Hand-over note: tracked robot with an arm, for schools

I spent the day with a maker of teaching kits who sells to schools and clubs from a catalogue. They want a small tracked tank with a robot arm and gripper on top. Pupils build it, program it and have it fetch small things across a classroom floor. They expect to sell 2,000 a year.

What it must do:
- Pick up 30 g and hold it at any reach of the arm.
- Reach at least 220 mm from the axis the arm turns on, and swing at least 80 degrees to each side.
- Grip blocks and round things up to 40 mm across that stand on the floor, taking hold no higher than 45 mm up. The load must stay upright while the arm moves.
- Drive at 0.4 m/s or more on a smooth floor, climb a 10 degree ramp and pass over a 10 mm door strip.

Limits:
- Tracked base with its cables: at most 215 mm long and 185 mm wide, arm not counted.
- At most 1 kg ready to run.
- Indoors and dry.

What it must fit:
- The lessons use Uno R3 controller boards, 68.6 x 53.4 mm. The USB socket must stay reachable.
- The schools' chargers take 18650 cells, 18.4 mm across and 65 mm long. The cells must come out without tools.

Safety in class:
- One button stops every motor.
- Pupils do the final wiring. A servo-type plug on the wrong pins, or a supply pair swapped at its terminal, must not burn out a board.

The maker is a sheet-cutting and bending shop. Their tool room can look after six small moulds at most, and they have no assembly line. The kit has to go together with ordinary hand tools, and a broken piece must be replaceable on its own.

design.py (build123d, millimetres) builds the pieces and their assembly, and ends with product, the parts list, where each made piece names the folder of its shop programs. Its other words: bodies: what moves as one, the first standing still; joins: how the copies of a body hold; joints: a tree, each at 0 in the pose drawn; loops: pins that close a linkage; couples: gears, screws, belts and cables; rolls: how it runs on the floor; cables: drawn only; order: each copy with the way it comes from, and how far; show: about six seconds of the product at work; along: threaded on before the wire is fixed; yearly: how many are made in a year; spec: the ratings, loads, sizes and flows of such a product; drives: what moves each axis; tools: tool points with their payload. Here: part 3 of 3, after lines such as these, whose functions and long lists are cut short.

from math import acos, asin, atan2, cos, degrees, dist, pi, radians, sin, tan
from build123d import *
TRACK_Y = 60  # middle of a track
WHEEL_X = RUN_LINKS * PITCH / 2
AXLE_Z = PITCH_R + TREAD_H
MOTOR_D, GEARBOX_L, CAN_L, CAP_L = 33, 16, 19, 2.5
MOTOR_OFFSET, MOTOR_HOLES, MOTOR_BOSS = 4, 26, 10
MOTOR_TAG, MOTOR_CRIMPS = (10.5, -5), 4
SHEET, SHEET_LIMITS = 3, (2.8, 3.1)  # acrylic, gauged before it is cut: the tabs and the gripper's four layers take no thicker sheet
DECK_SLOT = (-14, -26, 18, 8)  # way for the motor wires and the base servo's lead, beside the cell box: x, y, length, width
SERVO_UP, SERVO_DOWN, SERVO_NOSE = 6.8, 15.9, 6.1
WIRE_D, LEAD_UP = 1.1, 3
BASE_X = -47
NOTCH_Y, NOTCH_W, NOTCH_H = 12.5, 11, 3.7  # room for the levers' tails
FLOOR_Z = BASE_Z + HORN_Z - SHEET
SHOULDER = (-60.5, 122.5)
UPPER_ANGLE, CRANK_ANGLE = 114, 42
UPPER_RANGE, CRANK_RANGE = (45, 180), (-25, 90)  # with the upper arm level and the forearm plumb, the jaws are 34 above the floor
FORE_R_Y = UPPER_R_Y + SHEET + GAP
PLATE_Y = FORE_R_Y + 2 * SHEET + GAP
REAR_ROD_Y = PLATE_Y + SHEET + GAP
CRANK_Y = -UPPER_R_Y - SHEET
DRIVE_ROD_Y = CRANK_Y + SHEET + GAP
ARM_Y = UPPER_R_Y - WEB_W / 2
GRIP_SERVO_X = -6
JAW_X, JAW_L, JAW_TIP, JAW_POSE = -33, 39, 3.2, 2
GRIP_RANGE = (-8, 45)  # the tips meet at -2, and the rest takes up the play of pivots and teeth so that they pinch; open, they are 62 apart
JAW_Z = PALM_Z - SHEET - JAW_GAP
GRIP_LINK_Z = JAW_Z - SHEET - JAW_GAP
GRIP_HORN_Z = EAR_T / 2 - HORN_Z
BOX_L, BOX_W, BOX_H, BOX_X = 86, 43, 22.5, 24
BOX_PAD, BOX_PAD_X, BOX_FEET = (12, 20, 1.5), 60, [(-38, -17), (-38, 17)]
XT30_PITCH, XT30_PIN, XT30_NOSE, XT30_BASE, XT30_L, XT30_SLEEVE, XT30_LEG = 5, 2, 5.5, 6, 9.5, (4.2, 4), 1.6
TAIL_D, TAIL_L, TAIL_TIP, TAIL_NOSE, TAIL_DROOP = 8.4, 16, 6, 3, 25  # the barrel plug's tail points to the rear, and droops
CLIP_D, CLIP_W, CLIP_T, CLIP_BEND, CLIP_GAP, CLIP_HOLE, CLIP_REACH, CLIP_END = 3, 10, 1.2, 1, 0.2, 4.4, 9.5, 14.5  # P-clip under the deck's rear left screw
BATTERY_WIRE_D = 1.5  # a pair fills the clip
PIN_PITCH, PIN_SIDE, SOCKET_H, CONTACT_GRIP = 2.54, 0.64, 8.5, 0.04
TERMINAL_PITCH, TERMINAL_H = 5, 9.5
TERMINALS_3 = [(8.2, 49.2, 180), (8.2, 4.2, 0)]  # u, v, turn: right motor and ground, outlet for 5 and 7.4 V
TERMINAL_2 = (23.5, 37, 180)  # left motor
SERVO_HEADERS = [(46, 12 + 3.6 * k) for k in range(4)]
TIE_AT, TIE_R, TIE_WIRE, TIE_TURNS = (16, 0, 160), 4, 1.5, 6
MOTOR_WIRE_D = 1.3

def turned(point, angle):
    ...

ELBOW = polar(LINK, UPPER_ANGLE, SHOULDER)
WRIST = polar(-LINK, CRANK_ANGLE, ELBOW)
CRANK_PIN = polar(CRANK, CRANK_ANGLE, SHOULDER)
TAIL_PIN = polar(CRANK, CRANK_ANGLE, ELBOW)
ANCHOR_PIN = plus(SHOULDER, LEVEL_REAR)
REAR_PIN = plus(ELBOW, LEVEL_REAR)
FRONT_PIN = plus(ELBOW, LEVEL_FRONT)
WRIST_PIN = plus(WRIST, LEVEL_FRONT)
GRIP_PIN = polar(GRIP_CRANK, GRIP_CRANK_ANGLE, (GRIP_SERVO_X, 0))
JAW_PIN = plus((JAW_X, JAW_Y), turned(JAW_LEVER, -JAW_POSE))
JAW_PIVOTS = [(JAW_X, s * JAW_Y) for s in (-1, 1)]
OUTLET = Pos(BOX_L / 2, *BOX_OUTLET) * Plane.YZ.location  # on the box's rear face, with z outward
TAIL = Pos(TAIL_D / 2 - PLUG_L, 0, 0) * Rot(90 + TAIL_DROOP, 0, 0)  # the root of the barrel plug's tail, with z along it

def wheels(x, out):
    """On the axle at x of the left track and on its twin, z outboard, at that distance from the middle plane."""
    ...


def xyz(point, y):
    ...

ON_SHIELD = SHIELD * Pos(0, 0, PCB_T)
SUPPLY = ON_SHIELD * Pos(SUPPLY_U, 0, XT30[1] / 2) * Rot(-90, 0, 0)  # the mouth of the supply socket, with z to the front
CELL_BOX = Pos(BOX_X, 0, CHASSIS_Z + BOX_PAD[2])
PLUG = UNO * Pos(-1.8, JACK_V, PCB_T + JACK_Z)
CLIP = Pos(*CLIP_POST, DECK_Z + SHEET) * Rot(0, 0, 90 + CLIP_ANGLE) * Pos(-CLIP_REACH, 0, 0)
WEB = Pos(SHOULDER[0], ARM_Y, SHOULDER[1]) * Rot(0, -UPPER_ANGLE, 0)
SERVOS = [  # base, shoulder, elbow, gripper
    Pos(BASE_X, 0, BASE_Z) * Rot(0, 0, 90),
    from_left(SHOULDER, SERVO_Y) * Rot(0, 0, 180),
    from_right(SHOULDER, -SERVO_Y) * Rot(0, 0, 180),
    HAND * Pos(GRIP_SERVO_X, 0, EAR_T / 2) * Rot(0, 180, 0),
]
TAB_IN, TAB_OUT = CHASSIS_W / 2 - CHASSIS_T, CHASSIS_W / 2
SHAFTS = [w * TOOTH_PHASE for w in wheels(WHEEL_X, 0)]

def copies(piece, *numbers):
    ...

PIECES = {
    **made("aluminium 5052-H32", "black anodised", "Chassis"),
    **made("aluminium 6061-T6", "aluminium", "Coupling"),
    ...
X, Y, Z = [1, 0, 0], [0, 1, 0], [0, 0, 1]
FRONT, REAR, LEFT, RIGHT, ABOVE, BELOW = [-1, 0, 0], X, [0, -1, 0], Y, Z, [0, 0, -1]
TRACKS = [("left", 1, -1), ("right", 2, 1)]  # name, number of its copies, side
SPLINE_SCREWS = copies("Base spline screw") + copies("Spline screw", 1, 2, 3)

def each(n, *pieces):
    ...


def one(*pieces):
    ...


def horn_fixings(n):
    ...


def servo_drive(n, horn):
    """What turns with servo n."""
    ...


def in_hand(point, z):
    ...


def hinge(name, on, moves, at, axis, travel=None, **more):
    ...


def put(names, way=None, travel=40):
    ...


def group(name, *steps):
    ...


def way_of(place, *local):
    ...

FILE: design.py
BODIES = {
    "frame": one("Chassis"),
    **{f"{name} sprocket": each(n, "Motor shaft", "Coupling", "Coupling screw", "Inner sprocket", "Outer sprocket", "Sprocket washer", "Sprocket screw") for name, n, _ in TRACKS},
    **{f"{name} idler": each(n, "Inner idler", "Outer idler", "Tyre") + copies("Idler screw", 2 * n - 1, 2 * n) for name, n, _ in TRACKS},
    "turret": servo_drive(1, "Base horn-1") + one("Turret floor", "Left side", "Right side", "Front plate", "Rear plate", "Inner wall") + copies("Servo", 2, 3) + copies("Collar", 1, 2)
    + [c for piece in ("Turret screw", "Turret nut", "Collar screw", "Collar spacer") for c in copies(piece, 1, 2, 3, 4)] + copies("Pivot screw", 3),
    "upper arm": servo_drive(2, "Cross horn-1") + one("Left upper arm", "Right upper arm", "Arm web", "Pivot screw", "Elbow screw") + copies("Web screw", 1, 2) + copies("Web nut", 1, 2),
    "crank": servo_drive(3, "Straight horn-1") + one("Crank", "Crank cheek", "Shoulder washer", "Shoulder screw", "Crank screw"),
    "drive rod": copies("Rod", 1),
    "rear rod": copies("Rod", 2),
    "front rod": copies("Rod", 3),
    "forearm": one("Left forearm", "Right forearm", "Forearm brace") + copies("Pivot screw", 2),
    "elbow plate": one("Elbow plate", "Plate screw") + copies("Spacer ring", 1, 2) + copies("Pivot screw", 4),
    "hand": one("Left cheek", "Right cheek", "Palm", "Palm screw", "Front clamp", "Rear shelf", "Rear clamp", "Rear clamp screw", "Jaw keeper") + copies("Servo", 4) + copies("Pivot screw", 5, 6, 7)
    + [c for piece in ("Clamp screw", "Jaw screw", "Jaw bush") for c in copies(piece, 1, 2)],
    "grip crank": servo_drive(4, "Straight horn-2") + one("Grip crank"),
    "grip link": one("Grip link") + copies("Pivot screw", 8),
    "right jaw": one("Right jaw", "Link screw"),
    "left jaw": one("Left jaw"),
}

JOINTS = [
    *[hinge(f"{name} track", "frame", f"{name} sprocket", [-side * WHEEL_X, side * TRACK_Y, AXLE_Z], LEFT) for name, _, side in TRACKS],
    *[hinge(f"{name} idler", "frame", f"{name} idler", [side * WHEEL_X, side * TRACK_Y, AXLE_Z], LEFT) for name, _, side in TRACKS],
    hinge("base", "frame", "turret", [BASE_X, 0, FLOOR_Z], Z, [-90, 90]),
    # The controller keeps the angle between upper arm and forearm from 20 to 160 degrees, and the gripper clear of the tracks; each range is given for itself
    hinge("shoulder", "turret", "upper arm", xyz(SHOULDER, ARM_Y), LEFT, [a - UPPER_ANGLE for a in UPPER_RANGE], after={"elbow": (sum(UPPER_RANGE) - 180) / 2 - CRANK_ANGLE}),
    hinge("elbow", "turret", "crank", xyz(SHOULDER, CRANK_Y), LEFT, [a - CRANK_ANGLE for a in CRANK_RANGE], after={"shoulder": (sum(CRANK_RANGE) + 180) / 2 - UPPER_ANGLE}),
    hinge("forearm pivot", "upper arm", "forearm", xyz(ELBOW, ARM_Y), LEFT),
    hinge("drive rod pivot", "crank", "drive rod", xyz(CRANK_PIN, DRIVE_ROD_Y + SHEET / 2), LEFT),
    hinge("rear rod pivot", "turret", "rear rod", xyz(ANCHOR_PIN, REAR_ROD_Y + SHEET / 2), LEFT),
    hinge("plate pivot", "upper arm", "elbow plate", xyz(ELBOW, PLATE_Y + SHEET / 2), LEFT),
    hinge("front rod pivot", "elbow plate", "front rod", xyz(FRONT_PIN, FORE_R_Y + SHEET / 2), LEFT),
    hinge("wrist", "forearm", "hand", xyz(WRIST, ARM_Y), LEFT),
    hinge("gripper", "hand", "grip crank", in_hand((GRIP_SERVO_X, 0), GRIP_HORN_Z), BELOW, list(GRIP_RANGE)),
    hinge("grip link pivot", "grip crank", "grip link", in_hand(GRIP_PIN, GRIP_LINK_Z + SHEET / 2), Z),
    hinge("right jaw", "hand", "right jaw", in_hand(JAW_PIVOTS[1], JAW_Z + SHEET / 2), Z),
    hinge("left jaw", "hand", "left jaw", in_hand(JAW_PIVOTS[0], JAW_Z + SHEET / 2), Z),
]

LOOPS = [
    {"between": ["drive rod", "forearm"], "at": xyz(TAIL_PIN, DRIVE_ROD_Y + SHEET / 2), "axis": Y},
    {"between": ["rear rod", "elbow plate"], "at": xyz(REAR_PIN, REAR_ROD_Y + SHEET / 2), "axis": Y},
    {"between": ["front rod", "hand"], "at": xyz(WRIST_PIN, FORE_R_Y + SHEET / 2), "axis": Y},
    {"between": ["grip link", "right jaw"], "at": in_hand(JAW_PIN, GRIP_LINK_Z + SHEET / 2), "axis": Z},
]


ON_BOARD = one("Six pin strip", "Ten pin strip", "Five pin socket", "Three pin socket", "Drive switch", "Module header", "Two pole terminal", "Supply socket") + copies("Servo header", 1, 2, 3, 4) + [
    c for piece in ("Eight pin strip", "Three pole terminal") for c in copies(piece, 1, 2)]
UNDER_BOARD = [c for c in ON_BOARD if "strip" in c]

JOINS = [
    *[[*each(n, "Outer idler", "Tyre"), "press"] for _, n, _ in TRACKS],  # stretched over the rib
    *[["Box pad-1", c, "glue"] for c in one("Chassis", "Cell box")],  # each half of the pad is stuck to its piece, and the halves part by hand; it is drawn as one
    *[[f"Box foot-{n}", "Cell box-1", "glue"] for n in (1, 2)],
    ["Cell box lid-1", "Cell box-1", "snap"],
    ["Cell box contacts-1", "Cell box-1", "press"],  # their maker rivets them in by eyelets
    ["Cell box socket-1", "Cell box-1", "glue"],  # by the box's supplier
    *[[f"Board foot-{n}", "Deck-1", "glue"] for n in (1, 2)],
    *[[c, "Shield-1", "solder"] for c in ON_BOARD],
    *[[c, "Controller-1", "solder"] for c in one("Controller USB socket", "Controller sockets", "Controller button")],
    # Sprung contacts hold the pin strips and the plugs, which pull off by hand
    *[[c, "Controller sockets-1", "press"] for c in UNDER_BOARD + one("Barrel plug")],
    ["Battery plug-1", "Cell box socket-1", "press"],
    ["Supply plug-1", "Supply socket-1", "press"],
    *[[*each(n, "Servo plug", "Servo header"), "press"] for n in (1, 2, 3, 4)],
]


def motor_steps(n, side):
    return [put(each(n, "Motor", "Motor cap", "Motor shaft"), [0, -side, 0], 16), put(copies("Motor screw", 2 * n - 1, 2 * n), [0, side, 0])]


def wheel_steps(n, side):
    out, back = [0, side, 0], [0, -side, 0]
    return [
        put(each(n, "Coupling"), out),
        put(each(n, "Coupling screw"), way_of(SHAFTS[n - 1], 0, 1, 0), 8),
        *[put(each(n, piece), out) for piece in ("Inner sprocket", "Outer sprocket", "Sprocket washer", "Sprocket screw")],
        group(f"idler {n}", put(each(n, "Outer idler")), put(each(n, "Tyre"), out), put(each(n, "Inner idler"), back), put(copies("Idler screw", 2 * n - 1, 2 * n), back),
              put(each(n, "Idler bolt"), out, 60), put(each(n, "Idler washer"), back), put(each(n, "Idler nut"), back)),
        put(f"@idler {n}", out),
        put(each(n, "Idler lock nut"), back, 13),
    ]


def lever(name, plate, horn, n, hub):
    """A lever screwed to its horn; hub is the side that the horn's hub and the screws' heads look to."""
    return group(name, put(horn), put(plate, hub, 10), put(horn_fixings(n), hub, 10))


def turret_side(name, plate, n, collar, out):
    pair, inside = (2 * collar - 1, 2 * collar), [-v for v in out]
    return [put(plate), put(each(n, "Servo", "Servo output"), out), put(copies("Collar spacer", *pair), out), put(copies("Collar", collar), out), put(copies("Collar screw", *pair), out),
            put(f"@{name}", inside), put(SPLINE_SCREWS[n - 1], inside)]


def t_nuts(first, out):
    """The two screws that draw a turret side onto the cross plates."""
    return [step for n, way in ((first, FRONT), (first + 1, REAR)) for step in (put(each(n, "Turret nut"), way, 10), put(each(n, "Turret screw"), out))]


ORDER = [
    put("Chassis-1"),
    put("Grommet-1", ABOVE, 10),
    put(copies("Standoff", 1, 2, 3, 4), ABOVE),
    put(copies("Chassis screw", 1, 2, 3, 4), BELOW),
    *[step for steps in (motor_steps, wheel_steps) for _, n, side in TRACKS for step in steps(n, side)],
    *[{"put": each(n, "Track"), "in_place": "wound"} for _, n, _ in TRACKS],  # laid round its wheels, closed by its last pin and tensioned at the idler
    group("battery", put(one("Cell box", "Cell box contacts", "Cell box socket")), put(copies("Cell", 1, 2), ABOVE), put("Cell box lid-1", FRONT, 90), put(copies("Box foot", 1, 2), BELOW)),
    put("Box pad-1", ABOVE),
    group("deck", put("Deck-1"), put("Base plate-1", ABOVE), put(copies("Base screw", 1, 2, 3, 4), ABOVE), put(copies("Base nut", 1, 2, 3, 4), BELOW),
          put(one("Servo", "Servo output"), ABOVE), put(copies("Ear nut", 1, 2), BELOW), put(copies("Ear screw", 1, 2), ABOVE),
          put(copies("Board spacer", 1, 2) + copies("Board foot", 1, 2), ABOVE),
          put(one("Controller", "Controller USB socket", "Controller sockets", "Controller button"), ABOVE), put(copies("Board screw", 1, 2), ABOVE)),
    put("@deck", ABOVE),
    put(copies("Deck screw", 1, 2, 3), ABOVE),
    {"put": ["@battery"], "path": [[0, 0, 2 * BOX_PAD[2]], [BOX_L + 10, 0, 0]]},
    group("floor", put("Turret floor-1"), put("Base horn-1", ABOVE, 10), put(horn_fixings(1), ABOVE, 10)),
    put("@floor", ABOVE),
    put(SPLINE_SCREWS[0], ABOVE),
    lever("grip lever", "Grip crank-1", "Straight horn-2", 4, ABOVE),
    group("gripper", put(each(4, "Servo", "Servo output")), put(one("Palm", "Rear shelf"), BELOW), put("Palm screw-1", ABOVE), put("Left cheek-1", LEFT), put("Right cheek-1", RIGHT),
          put("Front clamp-1", FRONT), put("Rear clamp-1", ABOVE), put(copies("Clamp screw", 1, 2) + one("Rear clamp screw"), ABOVE),
          put(copies("Jaw bush", 1, 2), BELOW), put("Left jaw-1", BELOW), put("Right jaw-1", BELOW), put("Jaw keeper-1", BELOW), put(copies("Jaw screw", 1, 2), ABOVE),
          put("Grip link-1", BELOW), put("Link screw-1", BELOW), put("@grip lever", BELOW), put([SPLINE_SCREWS[3], "Pivot screw-8"], BELOW)),
    lever("shoulder lever", "Right upper arm-1", "Cross horn-1", 2, RIGHT),
    group("core", put("Inner wall-1"), put("Left upper arm-1", LEFT), put("Crank cheek-1", LEFT), put("Shoulder washer-1", RIGHT), put("Shoulder screw-1", RIGHT),
          put("Arm web-1", RIGHT), put("Web nut-1", way_of(WEB, 0, 0, 1), 10), put("Web screw-1", LEFT), put("Front plate-1", FRONT), put("Rear plate-1", REAR)),
    group("leveller", put("Rod-3"), put("Plate screw-1", LEFT), put("Spacer ring-2", RIGHT), put("Elbow plate-1", RIGHT), put("Elbow screw-1", RIGHT), put("Spacer ring-1", LEFT)),
    # The arm is built and screwed up on the bench, on the turret's right side; each nut goes in just before its screw
    group("arm", *turret_side("shoulder lever", "Right side-1", 2, 1, RIGHT), put("@core", LEFT, 60),
          *t_nuts(1, RIGHT), put("Web nut-2", way_of(WEB, 0, 0, 1), 10), put("Web screw-2", RIGHT),
          put("Left forearm-1", LEFT), put("Pivot screw-1", LEFT), put("Rod-1", LEFT), put("Pivot screw-2", LEFT),
          put("Forearm brace-1", RIGHT), put("@gripper", RIGHT), put("Pivot screw-5", LEFT), put("Right forearm-1", RIGHT), put("Pivot screw-6", RIGHT),
          put("@leveller", RIGHT), put("Pivot screw-7", RIGHT), put("Rod-2", RIGHT), put(copies("Pivot screw", 3, 4), RIGHT)),
    put("@arm", RIGHT, 60),
    lever("elbow lever", "Crank-1", "Straight horn-1", 3, LEFT),
    group("left side", *turret_side("elbow lever", "Left side-1", 3, 2, LEFT)),
    {"put": ["@left side"], "path": [[0, -SHEET - 0.1, 0], [0, 0, NOTCH_H], [0, -40, 0]]},
    *t_nuts(3, LEFT),
    put("Crank screw-1", LEFT),

    group("shield", put("Shield-1"), put(UNDER_BOARD, BELOW), put([c for c in ON_BOARD if c not in UNDER_BOARD], ABOVE)),
    put("@shield", ABOVE),
    put(copies("Servo plug", 1, 2, 3, 4), ABOVE),
    put("Barrel plug-1", LEFT),
    put("Supply plug-1", REAR),
    *[put(c, ABOVE) for c in one("Lead clip", "Clip washer", "Clip screw")],
    put("Battery plug-1", REAR),
    {"put": ["Twist tie-1"], "in_place": "tied"},
]


def run(body, step, *points):
    """Points of a flat lead on one body; step leads from one of its wires to the next, in wire diameters."""
    return [(body, Vector(p), Vector(step)) for p in points]


def wires(d, colours, way):
    cables = []
    for k, colour in enumerate(colours):
        points = [p + step * d * (k - (len(colours) - 1) / 2) for _, p, step in way]
        legs = [(b - a).normalized() for a, b in zip(points, points[1:])]
        heads = [(a + b).normalized() for a, b in zip(legs[:1] + legs, legs + legs[-1:])]
        cables.append({"d": d, "finish": f"{colour} plastic", "through": [[body, list(p), list(h)] for (body, _, _), p, h in zip(way, points, heads)]})
    return cables


def servo_outlet(n, body):
    servo = SERVOS[n - 1]
    return run(body, way_of(servo, 0, 1, 0), *[(servo * Pos(SERVO_NOSE + x, 0, LEAD_UP - SERVO_DOWN)).position for x in (-1, 0.5)])


def into_plug(n):
    top = (ON_SHIELD * Pos(*SERVO_HEADERS[n - 1], PIN_PITCH + 14)).position
    return run("frame", (0, PIN_PITCH / WIRE_D, 0), top + (0, 0, 1), top - (0, 0, 2.5))


def into_terminal(u, v, turn, pole):
    """The last stretch of a wire; pole counts from the middle of the terminal."""
    return run("frame", Y, *[(ON_SHIELD * Location((u, v), turn) * Pos(pole * TERMINAL_PITCH, y, 3.4)).position for y in (-4.5, 0)])


def at_tie(*points):
    return run("frame", Y, *[Vector(TIE_AT) + (x, 0, z) for x, z in points])


def side_lead(side):
    """Back along a turret servo, through the slot of its collar and out behind the turret."""
    return run("turret", (0, 0, -side), *[(x, side * y, z) for x, y, z in ((-72.1, 45, 122.5), (-66, 49.7, 123), (-54, 47, 125), (-42.5, 44.5, 126.5), (-37.5, 38.5, 125),
                                                                           (-37, 29.5, 122.5), (-32.5, 25.6, 122.3), (-24, 26.3, 118))])


def motor_tag(n, k):
    tag = wheels(WHEEL_X, TAB_IN)[n - 1] * Pos(-MOTOR_OFFSET, 0, -GEARBOX_L - CAN_L - CAP_L) * Pos(*turned(MOTOR_TAG, 180 * k))
    return run("frame", X, (tag * Pos(0, 0, -3.5)).position, (tag * Pos(0, 0, -5)).position)


def from_box(pole, tier):
    """The first stretch of a battery wire, in the plug: pole -1 is plus, and each pole has a lower (-1) and an upper wire."""
    return run("frame", Y, *[(CELL_BOX * OUTLET * Pos(pole * XT30_PITCH / 2, tier * BATTERY_WIRE_D / 2, XT30_L + z)).position for z in (0, XT30_SLEEVE[1] - 1, XT30_SLEEVE[1])])


def into_barrel_plug(tier):
    """The last stretch of a battery wire: through the clip and into the plug's tail, as the lower (-1) or the upper wire."""
    lift = tier * BATTERY_WIRE_D / 2
    return run("frame", Y, *[(CLIP * Pos(0, k * CLIP_W / 2, CLIP_T + CLIP_D / 2 + lift)).position for k in (-1, -0.8, 0.8, 1)],
               *[(PLUG * TAIL * Pos(0, lift, TAIL_L - z)).position for z in (0, TAIL_NOSE)])


def into_supply_plug(pole):
    """The last stretch of a battery wire to the shield: pole -1 is plus."""
    return run("frame", Y, *[(SUPPLY * Pos(pole * XT30_PITCH / 2, 0, -XT30_BASE - z)).position for z in (XT30_SLEEVE[1], XT30_SLEEVE[1] - 1, 0)])


def single(*points):
    return run("frame", Y, *points)


def through_deck(lane):
    """A motor wire on its way up through the deck's slot; four lie side by side."""
    y = DECK_SLOT[1] + (lane - 1.5) * (MOTOR_WIRE_D + 0.3)
    return single((-27, y, 73.5), (-20, y, 79.5), (-16, y, 85.5), (-9.5, y + 0.4 * lane, 88))


SERVO_LEADS = [  # at every plug the brown wire lies to the left, on the header's ground pin
    servo_outlet(1, "frame") + run("frame", (-1, 0, 0), (-47, 11.5, 67.5), (-48, 5, 62.5), (-53, -12, 63.5)) + run("frame", (-0.6, -0.4, 0.7), (-52, -24, 62))
    + run("frame", (0, 0.3, 0.95), (-43, -27, 61)) + run("frame", (0, 0.8, 0.6), (-31, -26.5, 62.5))
    + run("frame", Y, (-21, -26, 66.5), (-12.5, -26, 73), (-10, -26, 80), (-6, -25.5, 83.6), (3, -22, 83.4)) + run("frame", (-0.6, 0.8, 0), (16, -11, 83.3), (34, 8, 83.3))
    + run("frame", Y, (44, 15, 83.3), (51, 16.5, 83.4), (55.5, 17, 84.3), (58.5, 17, 89), (59, 17, 104), (55, 16.5, 118), (49, 16, 124), (43, 16, 123.5)) + into_plug(1),
    servo_outlet(2, "turret") + side_lead(1) + run("turret", (0, 0.7, -0.7), (-12, 29, 112)) + run("frame", Y, (4, 26, 110), (8, 12, 118), (6, 3, 132))
    + at_tie((-3, -14), (-2.2, -5), (-2.2, 5), (-5.6, 11.3), (-0.5, 16.4), (4.6, 11.3), (1.1, 5), (1.1, -5), (3, -14)) + run("frame", Y, (30, 10, 131)) + into_plug(3),
    servo_outlet(3, "turret") + side_lead(-1) + run("turret", (0, 0.7, 0.7), (-13, -28, 113)) + run("frame", Y, (1, -22, 112), (15, -10, 113.5), (23, -4, 121), (18, -2, 131))
    + at_tie((-1.5, -17), (-1.1, -5), (-1.1, 5), (-4.5, 11.1), (-0.5, 15.2), (3.5, 11.1), (0, 5), (0, -5), (1, -15)) + run("frame", Y, (26, 10, 131)) + into_plug(4),
    servo_outlet(4, "hand") + run("hand", Y, *[xyz(p, ARM_Y) for p in ((-170, 160.5), (-166, 166.5), (-155, 170.5))])
    + run("forearm", Y, *[xyz(p, ARM_Y) for p in ((-142.5, 172), (-134.5, 168.7), (-129.9, 163.7), (-124, 159), (-118, 161), (-118.5, 168.5), (-123, 178.5), (-120, 186.5), (-110, 190))])
    + run("upper arm", Y, *[xyz(p, ARM_Y) for p in ((-100, 185), (-93, 175), (-83.7, 174.6), (-72, 178), (-62, 174.5), (-57.3, 165), (-61, 152), (-70.7, 145.3), (-76, 139), (-73, 126.5))])
    + run("turret", Y, *[xyz(p, ARM_Y) for p in ((-66, 114.5), (-54, 108), (-38, 107), (-24, 112), (-12, 117))]) + run("frame", Y, (2, 0, 127), (12, -3, 140))
    + at_tie((2.2, -5), (2.2, 5), (7.5, 10.5), (12.5, 5), (10.5, -7)) + run("frame", Y, (28, 5, 139), (34, 12, 129)) + into_plug(2),
]
MOTOR_WIRES = {  # right motor, left motor; they lie low until they are outside the turret's swing
    "red": [
        motor_tag(2, 0) + single((-61.5, -16, 29), (-53, -17, 36), (-44, -11.5, 40.5), (-42.3, -4, 43), (-44, -1.8, 48.5), (-47, -4, 56), (-47, -13, 64), (-40, -23.5, 69.5))
        + through_deck(0) + single((-4.5, -28, 94), (-4.3, -27.2, 101)) + into_terminal(*TERMINALS_3[0], 1),
        motor_tag(1, 0) + single((59, 16.5, 27.5), (30, 13, 41), (-10, 1, 42), (-34, 0.8, 41.5), (-40.8, 0.8, 43.3), (-42.6, 0.8, 48.5), (-42, -0.5, 56), (-38.5, -9, 64), (-35, -19, 70))
        + through_deck(2) + single((-3, -20, 92), (-1.8, -15, 98.5), (0, -12.3, 103.6), (5.5, -10, 105)) + into_terminal(*TERMINAL_2, 0.5),
    ],
    "black": [
        motor_tag(2, 1) + single((-39.5, -15.5, 35), (-33.5, -12.5, 37.5), (-35.5, -4.5, 40), (-41.2, -1.5, 43.5), (-42.6, -1, 48.5), (-45, -3, 56), (-45, -12, 63.7), (-38.5, -22, 69.3))
        + through_deck(1) + single((-4.5, -24.5, 94), (-4.3, -22.5, 101)) + into_terminal(*TERMINALS_3[0], 0),
        motor_tag(1, 1) + single((37, 16.5, 37), (28, 14.5, 42), (-10, 2.5, 42.5), (-34, 2.5, 41.5), (-41.8, 2.4, 43.5), (-44, 2.2, 48.5), (-42, 1.5, 57), (-37, -7.5, 64.5), (-33.5, -17.5, 70))
        + through_deck(3) + single((-2.4, -18, 91.5), (-1.4, -12.7, 98.5), (0.2, -9.8, 103.6), (5.5, -5.5, 105)) + into_terminal(*TERMINAL_2, -0.5),
    ],
}
# No lead needs slack for the box. The barrel plug's pair hangs from its clip in a loop too short to reach the track
BATTERY_WIRES = {  # barrel plug, shield
    "red": [
        from_box(-1, -1) + single((86, 4, 55), (92, -3, 51), (97, -14, 47.5), (98.5, -25, 48), (95.5, -30.5, 55), (83, -30, 73.5), (77, -29.8, 82)) + into_barrel_plug(-1),
        from_box(-1, 1) + single((85.5, 5.3, 59.5), (88, 4, 66), (84, 0, 82), (76, -8, 98.5), (69, -10.5, 103)) + into_supply_plug(-1),
    ],
    "black": [
        from_box(1, -1) + single((87, 9, 55), (95, 1, 51), (102, -12, 47), (105.5, -25, 47.5), (102.5, -31, 55), (87, -30, 74), (77.5, -29.5, 83.8)) + into_barrel_plug(1),
        from_box(1, 1) + single((85.5, 10.3, 59.5), (88, 8.5, 66), (84, 3.5, 82), (76, -3, 98.5), (69, -5.5, 103)) + into_supply_plug(1),
    ],
}

GRIP_POINT = in_hand((JAW_X - JAW_L + 5, 0), JAW_Z + SHEET / 2)

product = {
    "name": "Tracked robot with a four-servo arm",
    "yearly": 2000,
    "pieces": PIECES,
    "bodies": BODIES,
    "joins": JOINS,
    "joints": JOINTS,
    "loops": LOOPS,
    "couples": [
        {"follows": "left jaw", "drive": "right jaw", "ratio": -1, "between": one("Left jaw", "Right jaw")},
        *[{"follows": f"{name} idler", "drive": f"{name} track", "between": each(n, "Inner idler", "Inner sprocket"), "belt": f"Track-{n}"} for name, n, _ in TRACKS],
    ],
    # The driven sprockets roll along the lower runs of the tracks, which lie on the floor
    "rolls": {"along": FRONT, "wheels": [[f"{name} track", f"Outer sprocket-{n}"] for name, n, _ in TRACKS]},
    "drives": [
        *[{"joint": f"{name} track", "by": each(n, "Motor", "Motor shaft"), "rated": 0.05, "peak": 0.11, "speed": 1290} for name, n, _ in TRACKS],  # at 7.4 V
        *[{"joint": joint, "by": each(n, "Servo", "Servo output"), "rated": 0.05, "peak": 0.15, "speed": 500} for n, joint in enumerate(("base", "shoulder", "elbow", "gripper"), 1)],
    ],
    "tools": [{"on": "Palm-1", "at": GRIP_POINT, "payload_kg": 0.03}],
    # Rails: two 18650 cells, which are charged outside the robot, give 7.4 V, 5 A through the box's switch and protection board to a keyed XT30 plug with two pairs of 0.5 mm2 wire.
    #   Logic: the barrel plug feeds the controller, as does a diode behind the shield's fuse; its own regulator gives 5 V, 0.2 A to the sensor sockets and the outlet terminal.
    #   Drives: the keyed supply socket feeds the shield's 5 A fuse and the drive switch, which is the stop button: it cuts all six motors.
    #   A MOSFET in the socket's return stays off if a mended lead has its pair crossed, so that no current flows.
    #   Track motors, 0.1 A idle, 1.1 A stalled: one channel each of a DRV8833 (1.5 A, 2 A peak, limited to 1.3 A by its sense resistors), red and black wires from the front terminals.
    #   Servos, 0.65 A stalled: a 5 V, 3 A step-down converter; four flat leads carry supply and pulse from the servo headers.
    #   The module header, 0.2 A, has the servo headers' pin-out and rail: a lead on the wrong header finds the same 5 V, and the stop button cuts it.
    #   Each servo closes its loop on its own potentiometer. There are no brakes, encoders or fans.
    #   The gripper's lead is lengthened by an extension, whose joint is not drawn
    "cables": [*[c for way in SERVO_LEADS for c in wires(WIRE_D, ("#5a3020", "#d02a20", "#f08a28"), way)],
               *[c for d, loom in ((MOTOR_WIRE_D, MOTOR_WIRES), (BATTERY_WIRE_D, BATTERY_WIRES)) for colour, ways in loom.items() for way in ways for c in wires(d, (colour,), way)]],
    "order": ORDER,
    "show": [
        {"move": {"roll": 120, "gripper": 42}, "seconds": 1.2},
        {"move": {"shoulder": 64, "elbow": 46}, "seconds": 0.9},
        {"move": {"gripper": 22}, "seconds": 0.4},
        {"move": {"shoulder": -30, "elbow": -45}, "seconds": 1},
        {"move": {"base": 75}, "seconds": 0.8},
        {"move": {"shoulder": 64, "elbow": 25}, "seconds": 0.8},
        {"move": {"gripper": 42}, "seconds": 0.3},
        {"move": {"shoulder": 0, "elbow": 0}, "seconds": 0.6},
        {"move": {"base": 0, "gripper": 0, "roll": 0}, "seconds": 1},
    ],
    "spec": {
        "size": [None, 163, None],
        "grams": 900,
        "volts": 7.4,
        "loads": [{"on": "Right jaw-1", "newtons": 0.3, "way": BELOW, "at": GRIP_POINT}],
    },
}
